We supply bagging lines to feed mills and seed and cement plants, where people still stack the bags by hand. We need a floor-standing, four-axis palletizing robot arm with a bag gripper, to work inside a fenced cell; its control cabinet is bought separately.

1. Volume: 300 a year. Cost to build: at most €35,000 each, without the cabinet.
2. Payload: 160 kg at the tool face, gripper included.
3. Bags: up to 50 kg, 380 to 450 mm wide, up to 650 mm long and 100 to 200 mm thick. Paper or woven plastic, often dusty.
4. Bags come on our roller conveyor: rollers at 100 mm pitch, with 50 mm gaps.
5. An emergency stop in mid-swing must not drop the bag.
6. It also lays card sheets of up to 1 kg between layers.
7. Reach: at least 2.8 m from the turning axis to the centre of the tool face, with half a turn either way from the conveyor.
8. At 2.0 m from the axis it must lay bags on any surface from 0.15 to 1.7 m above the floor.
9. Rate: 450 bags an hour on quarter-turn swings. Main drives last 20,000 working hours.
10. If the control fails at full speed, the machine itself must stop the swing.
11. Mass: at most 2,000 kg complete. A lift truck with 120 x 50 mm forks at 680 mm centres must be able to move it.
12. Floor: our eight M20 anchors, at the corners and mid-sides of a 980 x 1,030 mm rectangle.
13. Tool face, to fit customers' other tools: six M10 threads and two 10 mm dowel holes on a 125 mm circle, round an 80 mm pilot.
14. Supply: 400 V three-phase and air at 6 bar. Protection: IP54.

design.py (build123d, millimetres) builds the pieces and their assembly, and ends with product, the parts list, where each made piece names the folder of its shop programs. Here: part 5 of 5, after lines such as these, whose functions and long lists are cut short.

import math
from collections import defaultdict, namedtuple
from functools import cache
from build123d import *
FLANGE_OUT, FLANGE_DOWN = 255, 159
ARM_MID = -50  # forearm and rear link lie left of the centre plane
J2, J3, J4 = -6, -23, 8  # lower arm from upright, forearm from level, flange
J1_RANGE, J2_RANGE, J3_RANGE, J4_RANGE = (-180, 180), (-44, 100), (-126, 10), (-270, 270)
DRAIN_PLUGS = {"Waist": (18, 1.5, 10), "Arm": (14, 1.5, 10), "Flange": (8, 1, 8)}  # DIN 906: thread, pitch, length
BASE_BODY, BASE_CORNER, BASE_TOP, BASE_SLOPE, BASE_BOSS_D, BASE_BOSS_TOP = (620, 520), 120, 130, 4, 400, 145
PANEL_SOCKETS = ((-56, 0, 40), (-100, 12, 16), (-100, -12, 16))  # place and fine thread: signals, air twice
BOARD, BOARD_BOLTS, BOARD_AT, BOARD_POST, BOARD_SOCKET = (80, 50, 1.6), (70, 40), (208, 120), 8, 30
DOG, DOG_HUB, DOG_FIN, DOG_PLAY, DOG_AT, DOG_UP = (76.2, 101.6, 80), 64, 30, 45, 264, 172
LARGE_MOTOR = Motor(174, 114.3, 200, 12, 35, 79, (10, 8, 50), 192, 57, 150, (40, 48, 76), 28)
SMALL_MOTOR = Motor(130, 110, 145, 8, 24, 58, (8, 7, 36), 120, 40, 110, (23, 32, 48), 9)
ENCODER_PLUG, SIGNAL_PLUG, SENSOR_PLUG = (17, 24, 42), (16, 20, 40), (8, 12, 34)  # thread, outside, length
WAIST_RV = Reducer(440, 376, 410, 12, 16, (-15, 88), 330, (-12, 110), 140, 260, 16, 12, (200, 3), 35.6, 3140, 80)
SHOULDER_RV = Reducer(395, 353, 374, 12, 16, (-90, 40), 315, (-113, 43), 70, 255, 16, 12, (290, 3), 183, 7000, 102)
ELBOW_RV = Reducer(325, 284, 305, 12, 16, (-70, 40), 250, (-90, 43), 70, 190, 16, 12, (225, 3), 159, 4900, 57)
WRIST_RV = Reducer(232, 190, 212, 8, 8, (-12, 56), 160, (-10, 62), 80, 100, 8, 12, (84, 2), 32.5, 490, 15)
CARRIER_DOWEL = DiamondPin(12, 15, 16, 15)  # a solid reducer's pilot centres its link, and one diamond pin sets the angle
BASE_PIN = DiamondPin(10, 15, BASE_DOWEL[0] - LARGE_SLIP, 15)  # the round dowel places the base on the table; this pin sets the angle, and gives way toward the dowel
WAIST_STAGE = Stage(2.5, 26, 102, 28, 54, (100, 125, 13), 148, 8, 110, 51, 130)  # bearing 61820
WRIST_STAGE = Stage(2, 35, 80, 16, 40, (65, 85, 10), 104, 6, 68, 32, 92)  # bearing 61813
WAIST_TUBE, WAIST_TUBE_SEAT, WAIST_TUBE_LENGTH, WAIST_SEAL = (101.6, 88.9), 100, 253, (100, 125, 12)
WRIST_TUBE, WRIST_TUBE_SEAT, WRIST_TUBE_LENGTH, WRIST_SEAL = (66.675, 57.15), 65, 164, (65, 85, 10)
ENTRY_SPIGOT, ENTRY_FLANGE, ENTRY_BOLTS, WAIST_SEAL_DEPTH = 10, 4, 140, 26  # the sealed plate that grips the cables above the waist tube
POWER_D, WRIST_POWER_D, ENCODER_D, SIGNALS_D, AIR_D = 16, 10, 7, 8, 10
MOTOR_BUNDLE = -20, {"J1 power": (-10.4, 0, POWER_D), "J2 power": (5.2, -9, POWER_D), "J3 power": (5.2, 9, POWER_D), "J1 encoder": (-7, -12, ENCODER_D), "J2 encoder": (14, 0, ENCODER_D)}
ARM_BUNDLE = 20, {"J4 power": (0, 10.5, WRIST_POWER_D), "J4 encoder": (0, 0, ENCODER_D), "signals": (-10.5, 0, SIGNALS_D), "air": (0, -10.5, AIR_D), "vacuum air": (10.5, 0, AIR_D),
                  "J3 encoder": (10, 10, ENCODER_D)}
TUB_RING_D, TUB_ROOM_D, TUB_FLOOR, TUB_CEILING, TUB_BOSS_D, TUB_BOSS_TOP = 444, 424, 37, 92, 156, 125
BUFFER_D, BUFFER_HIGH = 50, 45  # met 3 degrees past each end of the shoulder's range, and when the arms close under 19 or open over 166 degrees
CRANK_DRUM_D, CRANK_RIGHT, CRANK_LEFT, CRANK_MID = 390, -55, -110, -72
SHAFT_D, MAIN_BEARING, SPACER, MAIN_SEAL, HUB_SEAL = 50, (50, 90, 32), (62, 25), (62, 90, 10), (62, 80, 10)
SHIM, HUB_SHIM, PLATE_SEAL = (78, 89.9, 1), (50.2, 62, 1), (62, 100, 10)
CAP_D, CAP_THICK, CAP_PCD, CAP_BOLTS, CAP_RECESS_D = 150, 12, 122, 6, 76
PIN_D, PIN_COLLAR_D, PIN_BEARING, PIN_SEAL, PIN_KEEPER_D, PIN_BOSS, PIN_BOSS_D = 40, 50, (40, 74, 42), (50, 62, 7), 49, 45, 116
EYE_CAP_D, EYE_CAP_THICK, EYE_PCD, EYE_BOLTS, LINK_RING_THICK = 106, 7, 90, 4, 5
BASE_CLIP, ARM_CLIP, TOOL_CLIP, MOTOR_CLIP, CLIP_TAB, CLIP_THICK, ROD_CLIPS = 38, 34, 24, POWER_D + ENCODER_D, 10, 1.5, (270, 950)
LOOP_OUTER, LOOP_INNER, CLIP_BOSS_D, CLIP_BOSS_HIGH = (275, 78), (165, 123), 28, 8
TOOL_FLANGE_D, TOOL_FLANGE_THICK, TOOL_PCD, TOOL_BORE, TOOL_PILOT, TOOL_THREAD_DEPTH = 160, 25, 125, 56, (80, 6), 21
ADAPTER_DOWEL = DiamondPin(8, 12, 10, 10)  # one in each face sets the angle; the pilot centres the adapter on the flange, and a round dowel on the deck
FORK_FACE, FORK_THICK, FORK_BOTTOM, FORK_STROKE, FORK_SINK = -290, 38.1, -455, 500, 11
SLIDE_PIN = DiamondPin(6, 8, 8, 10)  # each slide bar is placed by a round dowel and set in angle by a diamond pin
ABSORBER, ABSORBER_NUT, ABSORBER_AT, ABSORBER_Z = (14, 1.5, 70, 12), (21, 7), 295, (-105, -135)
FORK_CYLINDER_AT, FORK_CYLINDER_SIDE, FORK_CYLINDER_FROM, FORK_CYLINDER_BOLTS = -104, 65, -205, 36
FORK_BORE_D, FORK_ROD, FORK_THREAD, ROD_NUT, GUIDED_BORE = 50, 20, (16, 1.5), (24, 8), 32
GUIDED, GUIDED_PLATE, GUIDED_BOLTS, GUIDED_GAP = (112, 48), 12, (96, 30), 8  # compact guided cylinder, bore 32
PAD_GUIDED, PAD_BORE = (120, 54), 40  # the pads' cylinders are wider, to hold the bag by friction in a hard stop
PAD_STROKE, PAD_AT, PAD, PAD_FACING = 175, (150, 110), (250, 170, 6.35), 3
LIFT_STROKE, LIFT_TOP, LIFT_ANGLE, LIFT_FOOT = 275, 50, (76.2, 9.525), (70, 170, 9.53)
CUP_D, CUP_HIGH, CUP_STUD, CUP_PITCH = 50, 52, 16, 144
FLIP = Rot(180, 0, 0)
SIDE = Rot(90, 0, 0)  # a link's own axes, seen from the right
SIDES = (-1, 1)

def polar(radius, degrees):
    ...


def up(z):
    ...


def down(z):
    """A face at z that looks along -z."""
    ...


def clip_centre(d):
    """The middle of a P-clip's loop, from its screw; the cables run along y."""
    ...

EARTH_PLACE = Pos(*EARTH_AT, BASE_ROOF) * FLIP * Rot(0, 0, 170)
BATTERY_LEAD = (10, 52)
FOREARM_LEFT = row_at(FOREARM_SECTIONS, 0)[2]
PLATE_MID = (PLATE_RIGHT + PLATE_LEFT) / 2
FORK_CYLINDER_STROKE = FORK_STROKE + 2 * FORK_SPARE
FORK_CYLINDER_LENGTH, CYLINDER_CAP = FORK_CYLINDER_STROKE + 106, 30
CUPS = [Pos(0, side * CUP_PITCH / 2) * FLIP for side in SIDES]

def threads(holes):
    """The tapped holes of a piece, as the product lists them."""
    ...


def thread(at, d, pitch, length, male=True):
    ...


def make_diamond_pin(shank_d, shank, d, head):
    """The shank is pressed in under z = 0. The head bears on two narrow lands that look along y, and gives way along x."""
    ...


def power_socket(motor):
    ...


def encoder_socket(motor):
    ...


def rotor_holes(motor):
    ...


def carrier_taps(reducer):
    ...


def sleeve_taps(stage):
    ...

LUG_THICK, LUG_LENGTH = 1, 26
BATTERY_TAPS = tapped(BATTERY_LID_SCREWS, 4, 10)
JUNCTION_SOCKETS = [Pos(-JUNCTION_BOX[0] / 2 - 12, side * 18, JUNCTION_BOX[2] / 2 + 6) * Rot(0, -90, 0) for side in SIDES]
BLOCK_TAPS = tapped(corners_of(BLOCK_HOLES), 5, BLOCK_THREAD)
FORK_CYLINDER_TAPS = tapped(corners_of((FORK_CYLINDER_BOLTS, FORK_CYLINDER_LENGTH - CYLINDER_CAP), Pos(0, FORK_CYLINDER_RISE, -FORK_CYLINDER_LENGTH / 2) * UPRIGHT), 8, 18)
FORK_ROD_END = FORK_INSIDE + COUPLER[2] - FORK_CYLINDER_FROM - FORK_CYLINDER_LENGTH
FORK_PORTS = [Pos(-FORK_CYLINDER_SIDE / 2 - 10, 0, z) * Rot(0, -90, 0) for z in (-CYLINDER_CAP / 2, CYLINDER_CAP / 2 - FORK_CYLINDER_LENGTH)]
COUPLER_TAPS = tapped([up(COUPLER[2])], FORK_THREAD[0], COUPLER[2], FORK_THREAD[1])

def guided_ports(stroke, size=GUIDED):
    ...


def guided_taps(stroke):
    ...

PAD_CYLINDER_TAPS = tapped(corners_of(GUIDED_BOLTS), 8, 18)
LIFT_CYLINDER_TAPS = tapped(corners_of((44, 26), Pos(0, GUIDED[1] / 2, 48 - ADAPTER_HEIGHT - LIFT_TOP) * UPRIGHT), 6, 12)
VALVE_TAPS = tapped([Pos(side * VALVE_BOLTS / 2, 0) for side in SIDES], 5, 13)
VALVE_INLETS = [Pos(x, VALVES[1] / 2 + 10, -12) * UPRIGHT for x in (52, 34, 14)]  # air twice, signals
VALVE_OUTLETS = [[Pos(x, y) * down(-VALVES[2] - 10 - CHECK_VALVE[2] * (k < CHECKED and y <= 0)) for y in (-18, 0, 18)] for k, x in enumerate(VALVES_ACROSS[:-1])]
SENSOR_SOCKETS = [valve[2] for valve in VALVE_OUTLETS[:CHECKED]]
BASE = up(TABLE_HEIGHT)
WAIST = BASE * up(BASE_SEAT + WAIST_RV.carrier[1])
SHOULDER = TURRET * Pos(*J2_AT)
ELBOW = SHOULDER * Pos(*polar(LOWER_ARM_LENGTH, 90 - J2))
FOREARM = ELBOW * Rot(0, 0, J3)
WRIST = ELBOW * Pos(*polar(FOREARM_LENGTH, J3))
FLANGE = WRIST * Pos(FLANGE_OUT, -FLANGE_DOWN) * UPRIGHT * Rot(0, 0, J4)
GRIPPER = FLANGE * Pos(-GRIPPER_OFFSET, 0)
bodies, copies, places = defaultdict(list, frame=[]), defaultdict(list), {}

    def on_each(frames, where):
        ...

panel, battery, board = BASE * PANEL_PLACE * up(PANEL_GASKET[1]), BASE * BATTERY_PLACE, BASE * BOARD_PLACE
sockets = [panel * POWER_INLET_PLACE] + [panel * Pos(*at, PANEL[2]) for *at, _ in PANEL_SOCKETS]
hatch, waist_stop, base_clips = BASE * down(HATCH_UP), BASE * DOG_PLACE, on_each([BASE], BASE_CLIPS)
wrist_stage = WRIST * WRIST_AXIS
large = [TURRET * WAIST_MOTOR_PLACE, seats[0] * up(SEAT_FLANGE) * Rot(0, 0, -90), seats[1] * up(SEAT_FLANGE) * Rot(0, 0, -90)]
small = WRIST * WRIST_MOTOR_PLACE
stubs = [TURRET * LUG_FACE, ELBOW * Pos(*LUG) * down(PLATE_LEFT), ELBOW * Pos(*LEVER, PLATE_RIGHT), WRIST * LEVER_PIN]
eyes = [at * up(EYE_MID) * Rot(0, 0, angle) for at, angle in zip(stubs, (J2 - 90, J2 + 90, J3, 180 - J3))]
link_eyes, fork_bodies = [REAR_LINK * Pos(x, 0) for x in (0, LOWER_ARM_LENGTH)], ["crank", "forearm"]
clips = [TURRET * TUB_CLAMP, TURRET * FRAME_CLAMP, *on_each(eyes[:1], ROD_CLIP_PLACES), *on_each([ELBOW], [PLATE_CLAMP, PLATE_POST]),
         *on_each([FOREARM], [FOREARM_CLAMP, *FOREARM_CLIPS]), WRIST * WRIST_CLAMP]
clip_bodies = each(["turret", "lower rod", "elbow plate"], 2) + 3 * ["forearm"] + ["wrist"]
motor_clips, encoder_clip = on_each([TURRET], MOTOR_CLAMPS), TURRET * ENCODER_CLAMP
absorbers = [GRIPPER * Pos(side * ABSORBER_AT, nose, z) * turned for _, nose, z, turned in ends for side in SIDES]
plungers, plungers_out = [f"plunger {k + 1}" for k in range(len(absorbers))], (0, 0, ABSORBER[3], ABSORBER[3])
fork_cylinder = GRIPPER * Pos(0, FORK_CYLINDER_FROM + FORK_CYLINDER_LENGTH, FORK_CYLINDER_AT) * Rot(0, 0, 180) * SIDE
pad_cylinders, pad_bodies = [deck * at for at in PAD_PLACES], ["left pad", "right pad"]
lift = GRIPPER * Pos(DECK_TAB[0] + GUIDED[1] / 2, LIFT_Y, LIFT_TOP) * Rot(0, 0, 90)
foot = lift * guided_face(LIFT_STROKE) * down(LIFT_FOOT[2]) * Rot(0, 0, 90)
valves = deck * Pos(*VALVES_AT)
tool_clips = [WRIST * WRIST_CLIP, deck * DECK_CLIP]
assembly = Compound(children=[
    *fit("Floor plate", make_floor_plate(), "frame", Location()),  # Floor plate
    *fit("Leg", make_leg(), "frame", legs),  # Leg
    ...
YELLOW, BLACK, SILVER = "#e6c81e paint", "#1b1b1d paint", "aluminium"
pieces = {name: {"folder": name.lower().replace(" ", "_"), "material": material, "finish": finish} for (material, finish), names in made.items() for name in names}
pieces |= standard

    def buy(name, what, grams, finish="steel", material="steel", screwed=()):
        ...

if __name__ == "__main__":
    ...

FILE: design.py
    for size, motor, what in (("Large", LARGE_MOTOR, "AC servo motor 400 V 6 kW, 40 N m continuous up to 1400 rpm, 120 N m peak, 4000 rpm at most, with brake 24 V 85 N m and absolute encoder"),
                              ("Small", SMALL_MOTOR, "AC servo motor 400 V 2.5 kW, 12 N m continuous up to 2000 rpm, 36 N m peak, 4000 rpm at most, with brake 24 V 12 N m and absolute encoder")):
        buy(f"{size} motor frame", what, 150 * motor.kg, "#161618 paint", "aluminium", [thread(power_socket(motor), motor.plug[0], 1, 10)])
        buy(f"{size} motor stator", what, 350 * motor.kg, "copper")
        buy(f"{size} motor rotor", what, 330 * motor.kg, screwed=threads(rotor_holes(motor)))
        buy(f"{size} motor bearing", what, 14 * motor.kg)
        buy(f"{size} motor brake", what, 125 * motor.kg, "dark grey paint")
        buy(f"{size} motor encoder", what, 8 * motor.kg, "green plastic", "PBT-GF30")
        buy(f"{size} motor cap", what, 9 * motor.kg, "#c0242c plastic", "PBT-GF30", [thread(encoder_socket(motor), ENCODER_PLUG[0], 1, 10)])
        buy(f"{size} key", "parallel key DIN 6885 A {} x {} x {}".format(*motor.key), math.prod(motor.key) * 0.0075)
    for axis, reducer, kind, carrier_holes, input_holes in (
        ("Waist", WAIST_RV, "hollow", carrier_taps(WAIST_RV), sleeve_taps(WAIST_STAGE)), ("Shoulder", SHOULDER_RV, "solid", [], []),
        ("Elbow", ELBOW_RV, "solid", [], []), ("Wrist", WRIST_RV, "hollow", carrier_taps(WRIST_RV), sleeve_taps(WRIST_STAGE)),
    ):
        what = f"cycloidal reducer {reducer.ratio}:1, {kind}, {reducer.rated} N m, with main bearings, seal and input gear"
        buy(f"{axis} reducer case", what, 290 * reducer.kg, "blackened steel")
        buy(f"{axis} reducer bearing", what, 17 * reducer.kg)
        buy(f"{axis} reducer carrier", what, 650 * reducer.kg, "blackened steel", screwed=threads(carrier_holes))
        buy(f"{axis} reducer input", what, 46 * reducer.kg if input_holes else 2700, screwed=threads(input_holes))
    for name, grams in (("Bearing cone", 560), ("Bearing cup", 290)):
        buy(name, "tapered roller bearing 33210, 50 x 90 x 32", grams)
    for name, grams in (("Pin bearing inner", 430), ("Pin bearing outer", 330)):
        buy(name, "double-row tapered roller bearing 40 x 74 x 42, packed with grease for life", grams)
    for axis, stage, number, grams in (("Waist", WAIST_STAGE, 61820, 310), ("Wrist", WRIST_STAGE, 61813, 130)):
        for part in ("inner", "outer"):
            buy(f"{axis} gear bearing {part}", "deep-groove ball bearing {}, {} x {} x {}".format(number, *stage.bearing), grams / 2)
    for name, size in (("Waist seal", WAIST_SEAL), ("Wrist seal", WRIST_SEAL), ("Ear seal", MAIN_SEAL), ("Hub seal", HUB_SEAL), ("Plate seal", PLATE_SEAL), ("Pin seal", PIN_SEAL)):
        buy(name, "radial shaft seal DIN 3760 {} x {} x {}".format(*size), size[1] * size[2] / 30, "black rubber", "rubber NBR")
    for name, pin in (("Base pin", BASE_PIN), ("Carrier dowel", CARRIER_DOWEL), ("Adapter dowel", ADAPTER_DOWEL), ("Slide pin", SLIDE_PIN)):
        buy(name, "diamond locating pin, hardened and ground: shank {} p6 x {}, head {} g6 x {}".format(*pin), 0.00785 * make_diamond_pin(*pin).volume)
    pieces["Rod nut"] = {"bought": "ISO4035 M{}x{}".format(*FORK_THREAD), "finish": "zinc steel"}
    pieces["Absorber nut"] = {"bought": "ISO4035 M{}x{}".format(*ABSORBER[:2]), "finish": "zinc steel"}
    buy("Shim", "shim pack 78 x 90 x 1, chosen to set the bearings' preload", 12)
    buy("Hub shim", "shim pack 50 x 62 x 1, chosen to set the bearings' preload", 8)
    for name, (d, pitch, length) in DRAIN_PLUGS.items():
        buy(f"{name} drain plug", f"screw plug DIN 906 M{d}x{pitch:g}", d * d * length / 180, "blackened steel", screwed=[thread(Location(), d, pitch, length)])
    buy("Cable entry", "split cable entry plate 125 with gasket and strain relief, IP65", 210, "black plastic", "PA6")
    buy("Earth lug", "ring terminal M6 for 6 mm2, with teeth", 4, "tin", "copper")
    for name, hole in (("Waist bush", WAIST_TUBE[1]), ("Wrist bush", WRIST_TUBE[1]), ("Deck bush", TOOL_BORE)):
        buy(name, f"push-in cable bush for a hole of {hole:.0f}", hole / 8, "black plastic", "PA6")
    buy("Buffer", f"polyurethane stop buffer {BUFFER_D} x {BUFFER_HIGH} with stud M10", 130, "black rubber", "TPU", [thread(Location(), 10, 1.5, 15)])
    buy("Grease nipple", "grease nipple DIN 71412 M6", 4, "zinc steel", screwed=[thread(Location(), 6, 1, 8)])
    buy("Lifting eye", "eye bolt DIN 580 M20", 450, "zinc steel", screwed=[thread(Location(), 20, 2.5, 30)])
    buy("Power socket", "heavy-duty panel connector 24B with gasket: 9 poles 690 V 80 A, 12 poles 690 V 16 A, and earth", 520, "grey paint", "aluminium")
    for name, what, (*_, d) in zip(("Signal socket", "Air inlet"), ("sealed, keyed panel socket M40, 52 poles, 30 V 3 A", "sealed push-in bulkhead fitting M16 for 10 mm hose"), PANEL_SOCKETS):
        buy(name, what, 4 * d, "nickel", "brass", [thread(Location(), d, 1.5, 14)])
    for name, what, size in (
        ("Power plug", "keyed motor plug M40, 8 poles, 630 V 75 A", LARGE_MOTOR.plug), ("Wrist power plug", "keyed motor plug M23, 8 poles, 630 V 30 A", SMALL_MOTOR.plug),
        ("Encoder plug", "keyed encoder plug M17, 10 poles", ENCODER_PLUG), ("Signal plug", "keyed plug M16, 24 poles, 30 V 3 A", SIGNAL_PLUG), ("Sensor plug", "keyed sensor plug M8, 4 poles", SENSOR_PLUG),
    ):
        buy(name, what, size[1] ** 2 * size[2] / 500, "nickel", "zinc", [thread(Location(), size[0], 1, 9, male=False)])
    buy("Battery case", "battery case for four R14 cells, with spring contacts and gaskets, IP54", 420, "#e6c81e plastic", "ABS", threads(BATTERY_TAPS))
    buy("Battery lid", "lid with contact bridge for the battery case", 25, "black plastic", "ABS")
    buy("Cell", "alkaline cell LR14 1.5 V", 66, "zinc steel")
    buy("Board post", "spacer sleeve 3.2 x 6 x 8", 0.2, "white plastic", "PA6")
    for name, d in (("Base clip", BASE_CLIP), ("Cable clip", ARM_CLIP), ("Tool clip", TOOL_CLIP), ("Motor clip", MOTOR_CLIP), ("Encoder clip", ENCODER_D)):
        buy(name, f"cushioned P-clip {d}", 0.75 * d, "zinc steel")
    for name, grams in (("Window trim", 42), ("Nose trim", 44)):
        buy(name, "self-adhesive edge protector, cut to length", grams, "black plastic", "PVC")
    buy("Junction box", "junction box 24 V for 8 inputs, 8 outputs and two stop channels, with two M16 sockets", 260, "light grey plastic", "PBT-GF30",
        [thread(at, SIGNAL_PLUG[0], 1, 10) for at in JUNCTION_SOCKETS])
    what = "hydraulic shock absorber M{}x{}, stroke {}, 20 J a stroke, 60 kJ an hour, with fixed stop".format(*ABSORBER[:2], ABSORBER[3])
    buy("Absorber", what, 60, "blackened steel", screwed=[thread(Location(), *ABSORBER[:3])])
    buy("Absorber plunger", what, 8)
    buy("Rod coupler", "flange coupling piece M{}x{} for a piston rod, floats 2 sideways".format(*FORK_THREAD), 330, "zinc steel", screwed=threads(COUPLER_TAPS))
    buy("Guide rail", "linear ball guide size 20", 1520)
    buy("Guide block", "linear ball guide size 20", 300, screwed=threads(BLOCK_TAPS))
    what = f"air cylinder with side-tapped end caps, bore {FORK_BORE_D}, stroke {FORK_CYLINDER_STROKE}, cushioned, with throttles and reed switches"
    buy("Fork cylinder", what, 2700, SILVER, "aluminium", threads(FORK_CYLINDER_TAPS))
    buy("Fork piston", what, 1670, screwed=[thread(up(FORK_ROD_END + 10), *FORK_THREAD, 32)])
    for name, bore_d, stroke, holes in (("Pad", PAD_BORE, PAD_STROKE, PAD_CYLINDER_TAPS), ("Lift", GUIDED_BORE, LIFT_STROKE, LIFT_CYLINDER_TAPS)):
        what = f"guided air cylinder, bore {bore_d}, stroke {stroke}, with throttles and reed switches"
        buy(f"{name} cylinder", what, 600 + 10 * stroke + 50 * (bore_d - GUIDED_BORE), SILVER, "aluminium", threads(holes))
        buy(f"{name} slide", what, 650 + 4.8 * stroke + 18 * (bore_d - GUIDED_BORE), screwed=threads(guided_taps(stroke)))
    buy("Suction cup", "bellows suction cup 50 with stud M10", 40, "black rubber", "rubber NBR", [thread(Location(), 10, 1.5, 9)])
    what = ("valve terminal 24 V 8 W with 8 inputs: two-channel dump and soft-start valve, regulator with pressure switch, four 5/3 valves with exhausted centre, "
            "each with a double piloted check valve block and its hand release, vacuum ejector with switch and blow-off")
    buy("Check valve block", what, 45, SILVER, "aluminium")
    buy("Valve terminal", what, 980, "light grey plastic", "aluminium",
        threads(VALVE_TAPS) + [thread(VALVE_INLETS[2], SIGNAL_PLUG[0], 1, 10)] + [thread(at, SENSOR_PLUG[0], 1, 10) for at in SENSOR_SOCKETS])

    # ------------------------------------------------------------ Joins
    def named(name, *numbers):
        return [f"{name}-{k}" for k in numbers] or copies[name]

    def joined(kind, first, second):
        return [[a, b, kind] for a, b in zip(first, second * len(first) if len(second) == 1 else second)]

    housings = named("Lower arm", 1, 1) + named("Wrist", 1, 1)
    joins = (  # the welds are MAG fillets
        joined("weld", named("Leg"), named("Floor plate")) + joined("weld", named("Leg"), named("Top plate"))
        + joined("weld", named("Gusset"), named("Top plate")) + joined("weld", named("Gusset"), named("Leg", 1, 4, 2, 1, 3, 2, 4, 3))
        + joined("press", named("Waist tube") + named("Wrist tube"), named("Base") + named("Tool flange"))
        + joined("press", named("Waist seal") + named("Plate seal") + named("Wrist seal") + named("Hub seal") + named("Ear seal"),
                 named("Turret") + named("Elbow plate") + named("Wrist") + named("Pivot ring") + housings)
        + joined("press", named("Waist bush") + named("Wrist bush") + named("Deck bush"), named("Waist tube") + named("Wrist tube") + named("Deck"))
        + joined("press", named("Waist gear bearing outer") + named("Wrist gear bearing outer"), named("Waist gear") + named("Wrist gear"))
        + joined("press", named("Stub pin"), named("Turret") + named("Elbow plate", 1, 1) + named("Wrist"))
        + joined("press", named("Link pin"), named("Crank") + named("Forearm"))
        + joined("press", named("Pin bearing inner"), named("Stub pin") + named("Link pin"))
        + joined("press", named("Pin bearing outer"), named("Lower rod", 1, 1) + named("Upper rod", 1, 1) + named("Rear link", 1, 1))
        + joined("press", named("Pin seal"), named("Eye ring") + ["Link ring-1", "Rear link-1", "Link ring-2", "Rear link-1"])
        + joined("press", named("Large key") + named("Small key"), named("Large motor rotor") + named("Small motor rotor"))
        + joined("press", named("Adapter dowel"), named("Adapter")) + joined("press", named("Dowel"), named("Deck"))
        + joined("press", named("Carrier dowel"), named("Lower arm") + named("Crank"))
        + joined("press", named("Base dowel") + named("Base pin"), named("Top plate")) + joined("press", named("Slide dowel") + named("Slide pin"), named("Fork plate"))
        + joined("glue", named("Pad facing"), named("Pressure pad")) + joined("glue", named("Window trim") + named("Nose trim"), named("Forearm"))
    )

    # ------------------------------------------------------------ Motion
    def point(at):
        return [round(size, 3) for size in at.position]

    def way(at, local=(0, 0, 1)):
        return [round(size, 6) for size in (at * Pos(*local)).position - at.position]

    def hinge(name, on, moves, at, limits=None, drawn=0, **more):
        joint = {"name": name, "type": "hinge", "on": on, "moves": moves, "at": point(at), "axis": way(at)}
        return joint | ({"range": [end - drawn for end in limits]} if limits else {}) | more

    def slide(name, cylinder, stroke, drawn=0, on="flange"):
        return {"name": name, "type": "slide", "on": on, "moves": name, "at": point(cylinder), "axis": way(cylinder, (0, 0, -1)), "range": [-drawn, stroke - drawn]}

    def drive(joint, motor, motor_nm, reducer, speed, first=1):
        """85% of the motor's continuous torque gets through; the reducer bears 2.5 times its rating while it speeds up.
        The full speed is for part of a move only: over a cycle, the controller keeps each motor within its rated power."""
        rated = min(round(0.85 * motor_nm * first * reducer.ratio, -1), reducer.rated)
        return {"joint": joint, "by": [motor.format(part) for part in ("stator", "rotor")], "rated": rated, "peak": 2.5 * reducer.rated, "speed": speed, "brake": True}

    def air_drive(joint, barrel, piston, bore_d):
        """The push at 6 bar; the pull is less by the rod, and a quarter is kept for friction and speed."""
        push = round(0.6 * math.pi / 4 * bore_d ** 2, -1)
        return {"joint": joint, "by": [barrel, piston], "rated": 0.75 * push, "peak": push, "speed": 800 if joint == "fork" else 500}

    waist_first, wrist_first = (stage.wheel / stage.pinion for stage in (WAIST_STAGE, WRIST_STAGE))
    air_cylinders = {"fork": ("Fork cylinder-1", "Fork piston-1", FORK_STROKE), "left pad": ("Pad cylinder-1", "Pad slide-1", PAD_STROKE),
                     "right pad": ("Pad cylinder-2", "Pad slide-2", PAD_STROKE), "sheet lift": ("Lift cylinder-1", "Lift slide-1", LIFT_STROKE)}

    # The controller also keeps the arms 20 to 165 degrees apart (3143 of reach), and the gripper off turret and floor. So shoulder and
    # elbow limit each other all the way; "after" only names one setting for each stroke, with the gripper turned across
    # The waist's duty: the controller holds its torque to twice the reducer's rating, 6280 N m, which is 2.1 rad/s2 at full reach and load (2900 kg m2).
    # It also sums each cycle by the reducer's law of life, 6000 h x (15 / rpm) x (3140 / N m)^(10/3), and slows a program that would give under 20,000 h.
    joints = [
        hinge("waist", "frame", "turret", WAIST, J1_RANGE),
        hinge("shoulder", "turret", "lower arm", SHOULDER * FLIP, J2_RANGE, J2, after={"elbow": -25.5 - J3, "flange": -90 - J4}),
        hinge("elbow", "turret", "crank", SHOULDER * up(CRANK_MID), J3_RANGE, J3, after={"shoulder": 58 - J2, "flange": -90 - J4}),
        hinge("elbow pivot", "lower arm", "forearm", ELBOW * up(ARM_MID)),
        hinge("crank pin", "crank", "rear link", link_eyes[0]),
        hinge("plate pivot", "lower arm", "elbow plate", ELBOW * up(PLATE_MID)),
        hinge("lug pin", "turret", "lower rod", eyes[0]),
        hinge("wrist pivot", "forearm", "wrist", WRIST * up(ARM_MID)),
        hinge("plate pin", "elbow plate", "upper rod", eyes[2]),
        hinge("flange", "wrist", "flange", wrist_stage, J4_RANGE, J4),
        hinge("waist gear", "turret", "waist gear", WAIST), hinge("waist rotor", "turret", "waist rotor", large[0]),
        hinge("shoulder rotor", "turret", "shoulder rotor", large[1] * FLIP), hinge("elbow rotor", "turret", "elbow rotor", large[2] * FLIP),
        hinge("wrist gear", "wrist", "wrist gear", wrist_stage), hinge("wrist rotor", "wrist", "wrist rotor", small),
        *(slide(name, places[barrel], stroke) for name, (barrel, _, stroke) in air_cylinders.items()),
        *(slide(name, at * FLIP, ABSORBER[3], out) for name, at, out in zip(plungers, absorbers, plungers_out)),
        slide("waist dog", waist_stop, 2 * DOG_PLAY, DOG_PLAY, "frame"),
    ]
    fork_stops = named("Fork plate", 1, 1) + named("Fork dog")
    stops = [{"joint": joint, "at": end, "between": pair} for joint, end, pair in (
        ("fork", 0, [fork_stops[0], "Absorber-1"]), ("fork", FORK_STROKE, [fork_stops[2], "Absorber-3"]),
        *((name, end, [piston, barrel]) for name, (barrel, piston, stroke) in air_cylinders.items() if name != "fork" for end in (0, stroke)),
        *((name, end - out, [plunger, body]) for name, out, plunger, body in zip(plungers, plungers_out, named("Absorber plunger"), named("Absorber")) for end in (0, ABSORBER[3])),
        *(("waist dog", end, ["Waist dog-1", tube]) for end, tube in zip((DOG_PLAY, -DOG_PLAY), named("Crush tube"))),
    )]
    followers = [{"joint": name, "between": [plunger, stop], "toward": 1} for name, plunger, stop in zip(plungers, named("Absorber plunger"), fork_stops)]
    followers += [{"joint": "waist dog", "between": ["Waist dog-1", "Striker-1"], "pushed": True}]
    loops = [{"between": pair, "at": point(at), "axis": way(at)} for pair, at in (
        (["rear link", "forearm"], link_eyes[1]), (["lower rod", "elbow plate"], eyes[1]), (["upper rod", "wrist"], eyes[3]))]
    couples = [
        {"follows": follows, "drive": joint, "ratio": ratio, "between": [f"{axis} reducer input-1", f"{axis} reducer carrier-1"], "unit": True}
        for follows, joint, axis, ratio in (("waist gear", "waist", "Waist", -WAIST_RV.ratio), ("shoulder rotor", "shoulder", "Shoulder", SHOULDER_RV.ratio),
                                            ("elbow rotor", "elbow", "Elbow", ELBOW_RV.ratio), ("wrist gear", "flange", "Wrist", WRIST_RV.ratio))
    ] + [
        {"follows": "waist rotor", "drive": "waist gear", "ratio": -waist_first, "between": ["Waist pinion-1", "Waist gear-1"]},
        {"follows": "wrist rotor", "drive": "wrist gear", "ratio": -wrist_first, "between": ["Wrist pinion-1", "Wrist gear-1"]},
    ]
    # The parallelograms hand each drive only its own link's lever: with 160 kg at the flange, gripper included,
    # the shoulder holds 4900 N m at most and the elbow 2700. The moment of the reach goes through the links into the turret.
    drives = [
        drive("waist", "Large motor {}-1", 40, WAIST_RV, 130, waist_first), drive("shoulder", "Large motor {}-2", 40, SHOULDER_RV, 130),
        drive("elbow", "Large motor {}-3", 40, ELBOW_RV, 135), drive("flange", "Small motor {}-1", 12, WRIST_RV, 300, wrist_first),
        *(air_drive(name, barrel, piston, {"fork": FORK_BORE_D, "sheet lift": GUIDED_BORE}.get(name, PAD_BORE)) for name, (barrel, piston, _) in air_cylinders.items()),
    ]

    # ------------------------------------------------------------ Cables and hoses
    def corners(body, frame, *points):
        return [(body, (frame * Pos(*at)).position) for at in points]

    def lead(body, at, start, length):
        """Two corners straight out of a plug or port."""
        return corners(body, at, (0, 0, start), (0, 0, start + length))

    def rounded(line, radius):
        """Body, point and heading at each end of the line, and where each bend begins and ends."""
        stations = [(*line[0], (line[1][1] - line[0][1]).normalized())]
        for (_, a), (body, b), (_, c) in zip(line, line[1:], line[2:]):
            before, after = (b - a).normalized(), (c - b).normalized()
            back = radius * math.tan(math.radians(before.get_angle(after)) / 2)
            stations += [(body, b - before * back, before), (body, b + after * back, after)] if back > 3 else [(body, b, (before + after).normalized())]
        return stations + [(*line[-1], (line[-1][1] - line[-2][1]).normalized())]

    def lane(stations, across, above):
        """A strand beside the middle of a bundle, carried round its bends without twist."""
        side, strand = Vector(0, 1, 0), []
        for (body, at, heading), (*_, last) in zip(stations, [stations[0], *stations]):
            side -= (last + heading) * (side.dot(heading) / (1 + last.dot(heading)))
            strand.append((body, at + side * across + heading.cross(side) * above, heading))
        return strand

    def cable(kind, stations):
        d, finish = kind
        return {"d": d, "finish": finish, "through": [[body, [round(v, 1) for v in at], [round(v, 3) for v in heading]] for body, at, heading in stations]}

    def backward(stations):
        return [(body, at, -heading) for body, at, heading in stations[::-1]]

    def laid(kind, *lines):
        return cable(kind, rounded([corner for line in lines for corner in line], BEND * kind[0]))

    def onward(kind, strand, *lines, ahead=4):
        """A strand that leaves its bundle, runs straight for some diameters, and on by these corners."""
        body, at, heading = strand[-1]
        return strand[:-1] + rounded([(body, at), (body, at + heading * ahead * kind[0]), *(corner for line in lines for corner in line)], BEND * kind[0])

    def from_panel(k, across=0, above=0, length=45):
        return lead("frame", sockets[k] * Pos(across, above) * down(-14), 0, length)

    def to_plug(body, name, k, size, length):
        return lead(body, places[f"{name}-{k + 1}"], size[2] - 10, length)[::-1]

    BEND = 3.2  # diameters
    POWER, WRIST_POWER, ENCODER, SIGNALS = (POWER_D, "black rubber"), (WRIST_POWER_D, "black rubber"), (ENCODER_D, "#24323c rubber"), (SIGNALS_D, "dark grey plastic")
    AIR, HOSE, LEAD_WIRE = (AIR_D, "#20242a plastic"), (6, "light grey plastic"), (4, "black rubber")
    FORK_HOSE, EARTH_WIRE = (8, "light grey plastic"), (5, "#7fb428 plastic")
    REED_LEAD, board_plugs, entry_top = (3, "black plastic"), BOARD_POST + BOARD[2] + 3, TUB_BOSS_TOP + ENTRY_FLANGE

    def in_the_base(middle, clip, side):
        """From the entry plate down the tube and round a loose loop to the clip: a metre, which takes up the waist's half turn each way."""
        return rounded(corners("turret", WAIST, (0, middle, entry_top), (0, middle, TUB_BOSS_TOP - ENTRY_SPIGOT))
                       + corners("frame", BASE, (0, middle, 37), (195, middle, 37), (195, side * 130, 45), (70, side * 205, 55), (-20, side * 170, 55))
                       + corners("frame", clip * clip_centre(BASE_CLIP), (0, -side * 85, 0), (0, side * 12, 0)), 64)

    def up_the_waist(name, kind, socket, *via, ahead=4):
        (middle, lines), clip, side = (MOTOR_BUNDLE, base_clips[0], -1) if name in MOTOR_BUNDLE[1] else (ARM_BUNDLE, base_clips[1], 1)
        x, y, _ = lines[name]
        return backward(onward(kind, lane(in_the_base(middle, clip, side), y, x), corners("frame", BASE, *via), socket[::-1], ahead=ahead))

    def in_clip(k, before, after):
        """Corners on the line through one of the harness's clips."""
        return corners(clip_bodies[k], clips[k] * clip_centre(ARM_CLIP), (0, before, 0), (0, after, 0))

    def held(kind, k, before, after):
        """The same in a clip of the turret, where the encoder's cable lies on the power cable."""
        lift = -ENCODER_D / 2 if kind is POWER else POWER_D / 2
        return corners("turret", motor_clips[k] * clip_centre(MOTOR_CLIP), (0, before, lift), (0, after, lift))

    def on_turret(*points):
        return corners("turret", WAIST, *points)

    def to_motor(kind, strand, k, via):
        name, size = ("Power plug", LARGE_MOTOR.plug) if kind is POWER else ("Encoder plug", ENCODER_PLUG)
        return cable(kind, onward(kind, strand, via, to_plug("turret", name, k, size, 56), ahead=BEND + 0.1))

    def on_loop(body, frame, radius, *angles):
        return corners(body, frame, *((*polar(radius, angle), FOREARM_LEFT - CLIP_BOSS_HIGH - ARM_CLIP / 2 - CLIP_THICK) for angle in angles))

    # The elbow's U is 440 long between its clips; its bend keeps a radius of 50 and rolls through 51 degrees as the forearm swings through 136.
    # From the forearm's last clip to the wrist's the harness is 775 long; as the wrist folds, the spare length snakes in the forearm with a radius over 40.
    # Over both pivots the bundle wears a woven sleeve, and cable ties bind each encoder's cable to its power cable; they aren't drawn
    harness = rounded(
        on_turret((0, ARM_BUNDLE[0], entry_top), (0, ARM_BUNDLE[0], 178), (-67, ARM_BUNDLE[0], 178)) + in_clip(0, 60, -25) + on_turret((-275, 20, 160), (-275, 215, 178)) + in_clip(1, -130, 50)
        + corners("lower rod", eyes[0], (-90, 0, 72), (110, 0, 72)) + in_clip(2, -60, 60) + in_clip(3, -60, 60) + corners("lower rod", eyes[1], (110, 0, 72))
        + corners("elbow plate", eyes[1], (-70, 0, 72)) + corners("elbow plate", ELBOW, (-330, 300, -370)) + in_clip(4, -110, 60)
        + corners("elbow plate", ELBOW, (150, 249, -311.5)) + in_clip(5, -95, 45)
        + on_loop("elbow plate", ELBOW, LOOP_OUTER[0] + 5, 106, 132) + on_loop("forearm", ELBOW, LOOP_INNER[0] + 5, 138) + in_clip(6, -30, 75)
        + corners("forearm", FOREARM, (60, 200, -60), (200, 200, -42)) + in_clip(7, -100, 60) + in_clip(8, -60, 60)
        + corners("forearm", FOREARM, (980, 14, -84), (1170, -24, ARM_MID), (1285, 64, ARM_MID)) + in_clip(9, -45, 10), 48)
    # Between the wrist's clip and the deck's the tool lines hang free for 1.1 m, in a bow above the flange and a loop under it; that takes up its 270 degrees each way
    tool_lines = rounded(
        corners("wrist", tool_clips[0] * clip_centre(TOOL_CLIP), (0, -14, 0), (0, 45, 0)) + corners("wrist", WRIST, (360, 55, -70), (365, 115, 5), (FLANGE_OUT, 115, 0), (FLANGE_OUT, 0, 0))
        + corners("flange", FLANGE, (0, 0, -245)) + corners("flange", GRIPPER, (266, 124, -245))
        + corners("flange", tool_clips[1] * clip_centre(TOOL_CLIP), (0, -70, 0), (0, 12, 0)), 42)

    def up_the_arm(name, kind, socket, *via, ahead=4):
        x, y, _ = ARM_BUNDLE[1][name]
        return up_the_waist(name, kind, socket, *via, ahead=ahead)[:-1] + lane(harness, y, -x)

    def down_the_wrist(kind, place, start, inlet):
        """From these corners through the hollow flange to an inlet of the valve terminal."""
        strand = lane(tool_lines, *place)
        return onward(kind, backward(onward(kind, backward(strand), start[::-1], ahead=2)), inlet, ahead=2)

    def air_line(name, k, place):
        strand = up_the_arm(name, AIR, from_panel(2 + k, length=30))
        body, at, heading = strand[-1]
        return cable(AIR, strand[:-1] + down_the_wrist(AIR, place, [(body, at), (body, at + heading * 14)],
                                                       corners("flange", GRIPPER, (214 - 14 * k, -45, -88)) + lead("flange", valves * VALVE_INLETS[k], 0, 30)[::-1]))

    def hose(kind, outlet, depth, port, *via):
        return laid(kind, lead("flange", valves * outlet, (SENSOR_PLUG[2] - 10) * (kind is REED_LEAD), depth), corners("flange", GRIPPER, *via), lead("flange", port, 0, 4.5 * kind[0])[::-1])

    fork_ports = on_each([fork_cylinder], FORK_PORTS)
    left_ports, right_ports = (on_each([at], guided_ports(PAD_STROKE, PAD_GUIDED)) for at in pad_cylinders)
    lift_ports = on_each([lift], guided_ports(LIFT_STROKE))
    fork_switch = fork_cylinder * Pos(2 - FORK_CYLINDER_SIDE / 2, 0, -FORK_CYLINDER_LENGTH / 2) * Rot(0, -90, 0)
    left_switch, right_switch, lift_switch = (at * Pos(11, 4 - size[1] / 2, -100) * SIDE for at, size in zip((*pad_cylinders, lift), (PAD_GUIDED, PAD_GUIDED, GUIDED)))

    def to_cup(k, depth, *via):
        """The vacuum hose hangs in a loop as long as the lift's stroke."""
        return laid(HOSE, lead("flange", valves * VALVE_OUTLETS[4][k], 0, depth), corners("flange", GRIPPER, *via), lead("sheet lift", foot * CUPS[1 - k] * down(-CUP_STUD), 0, 260)[::-1])

    # Supply, all from the controller's cabinet, whose two-channel stop circuit opens the contactor, lets the brakes close and dumps the gripper's air:
    #   400 V, 3 phases and earth, fused in the cabinet: servo amplifier, channels 1 to 4 -> power socket -> power cables -> J1 to J4 motors;
    #     J1 to J3 take up to 21 A to hold and 75 A for a second, by 80 A poles, cores of 6 mm2 and 75 A plugs; J4 takes 8 A and 16 A, by cores of 1.5 mm2
    #   Earth: power socket -> earth screw in the base, and a core in each power cable -> each motor's frame and the link that it is bolted to
    #   24 V, 4 x 1.2 A: brake outputs 1 to 4 -> a pair in each power cable -> J1 to J4 brakes
    #   5 V, 4 x 0.3 A, and serial data: amplifier's feedback inputs -> signal socket -> encoder cables -> J1 to J4 encoders
    #   6 V, 1 mA: four cells -> battery board (fuse, diode, hold-up capacitor) -> signal socket -> a pair in each encoder cable; the board's plugs aren't drawn
    #   24 V, 2 A: signal socket -> cable of 24 cores -> junction box -> valve terminal
    #     8 outputs: fork open, fork shut, both pads down, both pads up, lift down, lift up, vacuum, blow-off
    #     8 inputs: fork open, fork shut, each pad up, lift up, lift down (reed switches, one lead to each cylinder), vacuum, pressure
    #     two stop channels and their feedback -> dump valve. The valves then fall to their centres, and the check valve blocks shut the air in fork, pads and lift:
    #     the fork stays shut with 990 N against 700 N of its own inertia, and the pads keep their 1508 N and weigh 50 N. Friction of 0.6 at their rubber and 0.3 at the tines
    #     holds a bag of 50 kg with 1549 N, against 790 N in the hardest stop. Before work on the gripper the blocks' buttons let that air out.
    #   Air, 6 bar: two 10 mm hoses from the inlets to the valve terminal, one through the dump valve for the cylinders and one for the vacuum ejector
    # All lines through waist and flange are torsion grade, good for a turn each way in a metre.
    cables = [
        to_motor(POWER, up_the_waist("J1 power", POWER, from_panel(0, 25, -9, 30), ahead=2), 0, on_turret((-82, -28, 182)) + held(POWER, 0, -32, 66)),
        to_motor(POWER, up_the_waist("J2 power", POWER, from_panel(0, 9, 7, 30), ahead=2), 1, on_turret((72, -62, 182)) + held(POWER, 1, 55, -105)),
        to_motor(POWER, up_the_waist("J3 power", POWER, from_panel(0, 31, 8, 30), ahead=2), 2,
                 on_turret((74, -30, 182)) + held(POWER, 2, -64, 62) + held(POWER, 3, -72, 12) + on_turret((50, 280, 180))),
        to_motor(ENCODER, up_the_waist("J1 encoder", ENCODER, from_panel(1, 9, -7, 25), (-205, -25, 44), (-240, 25, 46), ahead=3), 0,
                 on_turret((-75, -50, 152), (-125, -52, 165)) + held(ENCODER, 0, -20, 30) + on_turret((-215, -200, 135)) + corners("turret", encoder_clip * clip_centre(ENCODER_D), (0, 60, 0), (0, -40, 0))),
        to_motor(ENCODER, up_the_waist("J2 encoder", ENCODER, from_panel(1, 10, 5, 25), (-195, -55, 88), (-240, 20, 88), ahead=2), 1,
                 on_turret((75, -40, 152), (115, -85, 180)) + held(ENCODER, 1, 35, -85) + on_turret((140, -330, 330))),
        to_motor(ENCODER, up_the_waist("J3 encoder", ENCODER, from_panel(1, 0, 10, 40)), 2,
                 on_turret((100, 5, 150)) + held(ENCODER, 2, -45, 45) + held(ENCODER, 3, -55, 12) + on_turret((38, 255, 205), (135, 330, 330))),
        cable(WRIST_POWER, onward(WRIST_POWER, up_the_arm("J4 power", WRIST_POWER, from_panel(0, -40, 0, 40)), corners("wrist", WRIST, (190, 62, 25), (98, 70, 50)),
                                  to_plug("wrist", "Wrist power plug", 0, SMALL_MOTOR.plug, 40))),
        cable(ENCODER, onward(ENCODER, up_the_arm("J4 encoder", ENCODER, from_panel(1, -3, 0, 40)), corners("wrist", WRIST, (215, 80, -35), (205, 150, 40), (170, 150, 245)),
                              to_plug("wrist", "Encoder plug", 3, ENCODER_PLUG, 35), ahead=3)),
        cable(SIGNALS, onward(SIGNALS, up_the_arm("signals", SIGNALS, from_panel(1, -8, -9, 40)), to_plug("wrist", "Signal plug", 1, SIGNAL_PLUG, 25), ahead=6)),
        air_line("air", 1, (3, -5.2)),
        air_line("vacuum air", 0, (-6, 0)),
        cable(SIGNALS, down_the_wrist(SIGNALS, (2.9, 5), to_plug("wrist", "Signal plug", 0, SIGNAL_PLUG, 30)[::-1] + corners("wrist", WRIST, (205, 82, -115), (205, 26, -118)),
                                      corners("flange", GRIPPER, (240, -12, -112), (190, -60, -104)) + to_plug("flange", "Signal plug", 2, SIGNAL_PLUG, 18))),
        laid(EARTH_WIRE, from_panel(0, 48, 0, 22), lead("frame", BASE * EARTH_PLACE * Pos(LUG_LENGTH, 0, 3.2) * Rot(0, 90, 0), 0, 30)[::-1]),
        laid(LEAD_WIRE, lead("frame", battery * Pos(*BATTERY_LEAD) * FLIP, 0, BASE_TOP - 97), corners("frame", board, (-130, 0, board_plugs), (-BOARD[0] / 2, 0, board_plugs))),
        laid(LEAD_WIRE, corners("frame", board, (BOARD[0] / 2, 0, board_plugs), (65, 0, board_plugs), (65, 42, 24)), corners("frame", BASE, (-150, 125, 90), (-235, 75, 92)),
             from_panel(1, -9, 8, 30)[::-1]),
        hose(FORK_HOSE, VALVE_OUTLETS[0][1], 28, fork_ports[1], (80, -105, -168), (80, -105, -104)),
        hose(FORK_HOSE, VALVE_OUTLETS[0][0], 52, fork_ports[0], (60, -110, -198), (70, 150, -140), (90, 330, -110)),
        hose(HOSE, VALVE_OUTLETS[1][0], 27, left_ports[0], (-150, -20, -175)),
        hose(HOSE, VALVE_OUTLETS[1][1], 37, left_ports[1], (-130, -20, -190)),
        hose(HOSE, VALVE_OUTLETS[2][0], 47, right_ports[0], (130, -10, -170)),
        hose(HOSE, VALVE_OUTLETS[2][1], 22, right_ports[1], (160, -20, -195)),
        hose(HOSE, VALVE_OUTLETS[3][0], 32, lift_ports[0], (190, -40, -180), (300, 40, -180), (560, 70, -180), (560, 170, -100)),
        hose(HOSE, VALVE_OUTLETS[3][1], 42, lift_ports[1], (190, -50, -190), (300, 20, -190), (560, 60, -200)),
        to_cup(0, 100, (205, -40, -205), (410, 20, -205), (415, 20, -20)),
        to_cup(1, 90, (190, -35, -205), (425, 100, -225), (425, 280, -225), (425, 280, -20)),
        hose(REED_LEAD, VALVE_OUTLETS[0][2], 15, fork_switch, (105, -70, -140)),
        hose(REED_LEAD, VALVE_OUTLETS[1][2], 25, left_switch, (60, -20, -175), (-130, 30, -165)),
        hose(REED_LEAD, VALVE_OUTLETS[2][2], 15, right_switch, (140, 0, -150)),
        hose(REED_LEAD, VALVE_OUTLETS[3][2], 20, lift_switch, (190, -30, -170), (300, 50, -170), (545, 80, -170)),
    ]

    # ------------------------------------------------------------ Order of assembly
    OUT, BACK = (0, 0, 1), (0, 0, -1)

    def put(names, travel=120, local=OUT):
        """These copies, each along its own axis; those that come the same way share a step."""
        steps = defaultdict(list)
        for name in names:
            steps[tuple(way(places[name], local))].append(name)
        return [{"put": together, "from": list(side), "travel": travel} for side, together in steps.items()]

    def unit(names, travel=0, local=OUT):
        """The parts of one bought unit, along the axis of the first."""
        return [{"put": names} | ({"from": way(places[names[0]], local), "travel": travel} if travel else {})]

    def group(name, steps, travel, local=OUT):
        """Built aside, then brought in along the axis of its first piece."""
        return [{"group": name, "steps": steps}, {"put": [f"@{name}"], "from": way(places[steps[0]["put"][0]], local), "travel": travel}]

    def nth(name, k, count=1):
        return copies[name][k * count:(k + 1) * count]

    def in_turn(*names, travel=120):
        return [step for name in names for step in put(named(name), travel)]

    def sealed_reducer(axis, parts=("case", "bearing", "carrier")):
        return (unit([copy for part in parts for copy in named(f"{axis} reducer {part}")])
                + [{"put": named(f"{axis} case seal"), "in_place": "opened"}] + put(named(f"{axis} output seal"), 50, BACK))

    def hollow_reducer(axis):
        steps = sealed_reducer(axis, ("case", "bearing", "carrier", "input")) + in_turn(f"{axis} gear", f"{axis} gear screw")
        steps += unit(named(f"{axis} gear bearing outer") + named(f"{axis} gear bearing inner"), 60)
        return group(f"{axis} reducer", steps, 300) + put(named(f"{axis} case screw"), 200)

    def servo(size, k, axis):
        parts = [copy for part in ("frame", "stator", "rotor", "brake", "encoder", "cap") for copy in nth(f"{size} motor {part}", k)]
        steps = unit(parts + nth(f"{size} motor bearing", k, 2)) + put(nth(f"{size} motor seal", k), 120, BACK) + put(nth(f"{size} key", k))
        if k:
            steps += put(named(f"{axis} reducer input"), 120, BACK) + put(nth("Draw bolt", k - 1))
        else:
            end = ["Waist", "Wrist"].index(axis)
            steps += put(named(f"{axis} pinion"), 120, BACK) + put(nth("Pinion keeper", end)) + put(nth("Pinion screw", end))
        return group(f"{size} motor {k + 1}", steps, 500) + put(nth(f"{size} motor screw", k, 4), 400)

    def main_bearing(k, local=OUT):
        return unit(nth("Bearing cone", k) + nth("Bearing cup", k), 300, local)

    def ear_stack(k):
        return put(nth("Spacer", k), 300) + main_bearing(k)

    def shaft_end(k):
        return put(nth("Shaft keeper", k)) + put(nth("Shaft screw", k))

    def shaft(name, k):
        return group(name, unit(named(name)) + shaft_end(k), 700)

    def pivot_cap(k):
        return put(nth("Pivot cap", k)) + put(nth("Cap screw", k, CAP_BOLTS))

    clip_screws = dict(zip([copy for name in ("Cable", "Tool", "Base", "Motor", "Encoder") for copy in named(f"{name} clip")], named("Clip screw")))

    def clip(name, *numbers, travel=120):
        return [step for copy in named(name, *numbers) for step in put([copy], travel) + put([clip_screws[copy]], travel)]

    def pin_end(k):
        return put(nth("Pin keeper", k)) + put(nth("Pin screw", k))

    def stub(k):
        return put(nth("Stub pin", k), 200) + pin_end(len(stubs) + k)

    def pin_bearing(k):
        return unit(nth("Pin bearing outer", k) + nth("Pin bearing inner", k), 120)

    def eye_cover(k):
        return pin_end(k) + put(nth("Eye cap", k)) + put(nth("Eye screw", k, EYE_BOLTS))

    def link_pin(k):
        return put(nth("Link pin", k), 200) + put(nth("Link sleeve", k), 200) + pin_end(2 * len(stubs) + k)

    def seal_ring(name, k, first=0):
        return put(nth(name, k)) + put(nth("Ring screw", first + k, EYE_BOLTS))

    def fill_eye(k):
        return put(nth("Pin seal", k)) + pin_bearing(k)

    def rod(name, eyes, local):
        """Its seals and bearings are pressed in on the bench."""
        steps = [step for k in eyes for step in seal_ring("Eye ring", k)] + [step for k in eyes for step in fill_eye(k)]
        return group(name.lower(), unit(named(name)) + steps, 200, local)

    def absorber(k):
        return unit(nth("Absorber", k) + nth("Absorber plunger", k), 100) + put(nth("Absorber nut", k), 60)

    def side_plate(name, first, facing):
        """A plate of the gripper's pocket slides in from one end, and each pair of its screws from the end that is nearer."""
        return put(named(name), 900, (facing, 0, 0)) + [{"put": nth("Plate screw", k, 2), "path": [way(GRIPPER, (0, facing * 50, 0)), way(GRIPPER, (side * 400, 0, 0))]}
                                                        for k, side in enumerate(SIDES, first)]

    def faced_pad(k, path):
        return [{"group": f"pad {k + 1}", "steps": unit(nth("Pressure pad", k)) + put(nth("Pad facing", k), 50, BACK)}, {"put": [f"@pad {k + 1}"], "path": path}]

    table_steps = (unit(named("Floor plate")) + in_turn("Leg", "Top plate") + put(named("Gusset")[::2], 200) + put(named("Gusset")[1::2], 200, BACK)
                   + in_turn("Base dowel", "Base pin"))
    turret_steps = (
        unit(named("Turret")) + hollow_reducer("Waist") + stub(0) + put(named("Striker"), 100, BACK) + put(named("Striker screw"), 600)
        + put(nth("Buffer", 0, 4), 60) + put(nth("Grease nipple", 0), 600) + in_turn("Cable guard", "Guard screw", travel=600)
        + clip("Cable clip", 1, travel=600) + clip("Motor clip", travel=600) + clip("Encoder clip")
    )
    base_steps = (
        unit(named("Base")) + in_turn("Board post", "Battery board", "Board screw", travel=200) + [{"put": named("Earth lug"), "path": [[0, 0, -50], [100, 60, 0], [0, 0, -200]]}]
        + in_turn("Earth screw", travel=200) + clip("Base clip")
        + in_turn("Panel gasket", "Connector panel", "Panel screw", "Power socket", "Socket screw", "Signal socket", "Air inlet", travel=200)
        + in_turn("Waist drain plug", travel=200) + [{"put": [tube], "path": [way(places[tube], (0, 0, 60)), [0, 0, 150]]} for tube in named("Crush tube")]
        + put(named("Waist dog"), 150, (0, 1, 0)) + put(named("Dog rod"), 600, BACK) + in_turn("Dog rod screw")
        + put(named("Fork pocket"), 200, (0, 1, 0)) + in_turn("Pocket screw", "Lifting eye", "Battery case", "Battery case screw", travel=200)
        + [step for k, local in enumerate(2 * (OUT, BACK)) for step in put(nth("Cell", k), 300, local)]
        + in_turn("Battery lid", "Battery lid screw", "Waist tube", "Waist bush", travel=300)
    )
    from_under = [[0, 0, -500], [0, -800, 0]]
    waist_steps = (
        group("turret", turret_steps, 400, (0, 1, 0)) + [{"put": named("Waist carrier screw"), "path": from_under}] + put(named("Waist seal"), 600, BACK)
        + in_turn("Cable entry", "Entry screw", travel=600) + [{"put": named(name), "path": from_under} for name in ("Hatch seal", "Hatch", "Hatch screw")]
    )
    link_steps = (
        unit(named("Rear link")) + put(named("Pin seal", 6, 8)) + pin_bearing(4) + pin_bearing(5)
        + seal_ring("Link ring", 0, 4) + seal_ring("Link ring", 1, 4) + put(named("Pin seal", 5, 7), 60, BACK)
    )
    crank_steps = unit(named("Crank")) + put(nth("Carrier dowel", 1) + nth("Arm drain plug", 1)) + group("rear link", link_steps, 300, (1, 0, 0)) + link_pin(0)
    lower_arm_steps = unit(named("Lower arm")) + put(nth("Carrier dowel", 0) + nth("Arm drain plug", 0) + nth("Buffer", 1, 4) + nth("Ear seal", 0, 2) + nth("Grease nipple", 2, 2))
    shoulder_steps = (
        group("crank", crank_steps, 600, (0, 1, 0)) + group("lower arm", lower_arm_steps, 700, (1, 0, 0))
        + [step for axis in ("Shoulder", "Elbow") for step in group(f"{axis} reducer", sealed_reducer(axis), 400)]
        + in_turn("Shoulder case screw", "Shoulder carrier screw", "Elbow case screw", "Elbow carrier screw", travel=400)
        + [step for k, name in enumerate(("Shoulder cover", "Crank cover")) for step in
           group(name, unit(named(name)) + put(named(f"{name} seal"), 50, BACK) + put(nth("Grease nipple", k + 1)), 300)
           + group(f"motor seat {k + 1}", unit(nth("Motor seat", k)) + [{"put": nth("Seat seal", k), "in_place": "opened"}], 300)]
        + in_turn("Cover screw", "Seat screw", travel=300) + [step for k, axis in enumerate(("Waist", "Shoulder", "Elbow")) for step in servo("Large", k, axis)]
    )
    plate_steps = unit(named("Elbow plate")) + main_bearing(4, BACK) + put(named("Plate seal"), 60, BACK) + put(nth("Grease nipple", 8)) + stub(1) + stub(2) + clip("Cable clip", 6)
    forearm_steps = unit(named("Forearm")) + in_turn("Window trim") + put(named("Nose trim"), 120, (0, 1, 0)) + clip("Cable clip", 7, 8, 9, travel=200)
    arm_steps = (
        group("forearm", forearm_steps, 500, (0, 1, 0)) + link_pin(1) + ear_stack(0) + shaft("Elbow shaft", 0) + put(nth("Shim", 0)) + pivot_cap(0) + ear_stack(1)
        + put(named("Spacer", 5), 300) + in_turn("Pivot ring", travel=300) + put(nth("Cap screw", 4, CAP_BOLTS), 300)
        + put(named("Hub seal"), 300, BACK) + put(named("Spacer", 6), 300) + in_turn("Arm cover", "Arm cover screw")
    )
    flange_steps = unit(named("Tool flange")) + in_turn("Wrist tube", "Flange drain plug")
    wrist_steps = (
        unit(named("Wrist")) + stub(3) + put(nth("Ear seal", 1, 2)) + hollow_reducer("Wrist") + group("tool flange", flange_steps, 300, BACK) + in_turn("Flange screw")
        + put(named("Wrist seal"), 400, BACK) + put(named("Grease nipple", 4, 7, 8), 400) + clip("Tool clip", 1) + clip("Cable clip", 10)
        + in_turn("Wrist bush", "Junction box", "Junction screw", travel=400) + put(nth("Signal plug", 0, 2), 50) + servo("Small", 0, "Wrist")
    )
    linkage_steps = (
        group("wrist", wrist_steps, 400, (1, 0, 0)) + ear_stack(2) + shaft("Wrist shaft", 2) + ear_stack(3) + shaft_end(3)
        + put(nth("Shim", 1)) + pivot_cap(2) + put(nth("Shim", 2)) + pivot_cap(3)
        + rod("Upper rod", (2, 3), BACK) + eye_cover(3) + group("elbow plate", plate_steps, 300, BACK)
        + put(named("Spacer", 7), 300) + in_turn("Hub shim") + main_bearing(5, BACK) + shaft_end(1) + pivot_cap(1) + eye_cover(2)
        + rod("Lower rod", (0, 1), OUT) + eye_cover(0) + eye_cover(1)
        + clip("Cable clip", 2, 3, 4, 5) + in_turn("Power plug", "Encoder plug", travel=600) + in_turn("Wrist power plug", travel=50)
    )
    deck_steps = (
        unit(named("Deck")) + put(named("Dowel"), 100, BACK) + group("adapter", unit(named("Adapter")) + in_turn("Adapter dowel"), 120) + in_turn("Adapter screw")
        + put(named("Hanger"), 100, BACK) + unit(named("Valve terminal") + named("Check valve block"), 100, BACK) + in_turn("Hanger screw", "Valve screw", "Deck bush", "Sensor plug") + put(nth("Signal plug", 2), 50)
        + [step for k in (0, 1) for step in group(f"stop block {k + 1}", unit(nth("Stop block", k)) + absorber(k) + absorber(k + 2), 100, BACK)] + in_turn("Stop block screw")
        + clip("Tool clip", 2) + [step for k in (0, 1) for step in unit(nth("Pad cylinder", k) + nth("Pad slide", k), 400, BACK)] + in_turn("Pad cylinder screw")
    )
    gripper_steps = (
        unit(named("Fork plate")) + in_turn("Rod coupler", "Coupler screw") + put(named("Tine bar"), 100, (0, -1, 0)) + in_turn("Tine bar screw")
        + put(named("Tine"), 100, (0, -1, 0)) + in_turn("Tine screw", travel=500) + in_turn("Slide dowel", "Slide pin") + put(named("Slide bar"), 100, BACK) + in_turn("Slide screw")
        + put(named("Guide rail"), 100, (0, 1, 0)) + in_turn("Rail screw") + [step for k in (1, 2, 3, 4) for step in put(named("Guide block", k), 600, (0, 1, 0))]
        + put(named("Fork dog"), 100, (0, -1, 0)) + in_turn("Fork dog screw")
        + group("fork cylinder", unit(named("Fork cylinder") + named("Fork piston")) + put(named("Rod nut"), 60, BACK), 600) + group("deck", deck_steps, 700)
        + in_turn("Block screw", "Fork cylinder screw") + side_plate("Back plate", 2, -1)
        + group("sheet lift", unit(named("Lift cylinder") + named("Lift slide")) + put(named("Cup foot"), 60, BACK) + in_turn("Foot screw", "Suction cup")
                + put(named("Lift bracket"), 100, (1, 0, 0)) + in_turn("Lift screw"), 300, (0, -1, 0)) + in_turn("Bracket screw", travel=250)
    )
    order = (
        table_steps + group("base", base_steps, 200) + put(named("Base screw"), 200) + waist_steps + shoulder_steps + arm_steps + linkage_steps
        + group("gripper", gripper_steps, 300, (0, -1, 0)) + put(named("Tool screw"), 700) + side_plate("Stripper plate", 0, 1)
        + faced_pad(0, [way(GRIPPER, (-500, 0, 0))]) + faced_pad(1, [[0, 0, -160], way(GRIPPER, (500, 0, 0))]) + put(named("Pad screw"), 500)
    )

    product = {
        "name": "Four-axis bag palletizing robot",
        "yearly": 300,
        "pieces": pieces,
        "bodies": dict(bodies),
        "joins": joins,
        "joints": joints,
        "loops": loops,
        "couples": couples,
        "stops": stops,
        "followers": followers,
        "drives": drives,
        "tools": [{"on": "Tool flange-1", "at": point(FLANGE), "payload_kg": 160}],
        "cables": cables,
        "order": order,
        "carries": [{"on": named("Tine"), "newtons": 2050}],  # a bag of 50 kg, and both pads pressing on it
        "stands": False,  # it works inside the cell's fence, whose gates open the stop circuit; the links have no guards of their own
        "mounted": ["Floor plate-1"],  # by eight M20 anchors
        "show": [
            {"move": {"shoulder": 30, "elbow": -14, "fork": FORK_STROKE}, "seconds": 1.2},
            {"move": {"fork": 0, "left pad": 80, "right pad": 80}, "seconds": 0.9},
            {"move": {"waist": -35, "shoulder": 10, "elbow": 14, "flange": 30}, "seconds": 1.2},
            {"move": {"waist": -90, "shoulder": 62, "elbow": -22, "flange": 82}, "seconds": 1.5},
            {"move": {"fork": FORK_STROKE, "left pad": 0, "right pad": 0}, "seconds": 0.9},
            {"move": {"waist": 0, "shoulder": 0, "elbow": 0, "flange": 0, "fork": 0}, "seconds": 1.9},
        ],
        "spec": {
            "grams": 1_800_000, "volts": 400, "ip": 54, "mates": [["Tool flange-1", "PCD 125"]],
            "flows": [{"of": "air", "bar": 0.6, "in": point(places[cup] * up(CUP_HIGH - 6)), "out": point(places[cup] * up(2 - CUP_STUD)), "bore": 2.5} for cup in named("Suction cup")],
        },
    }
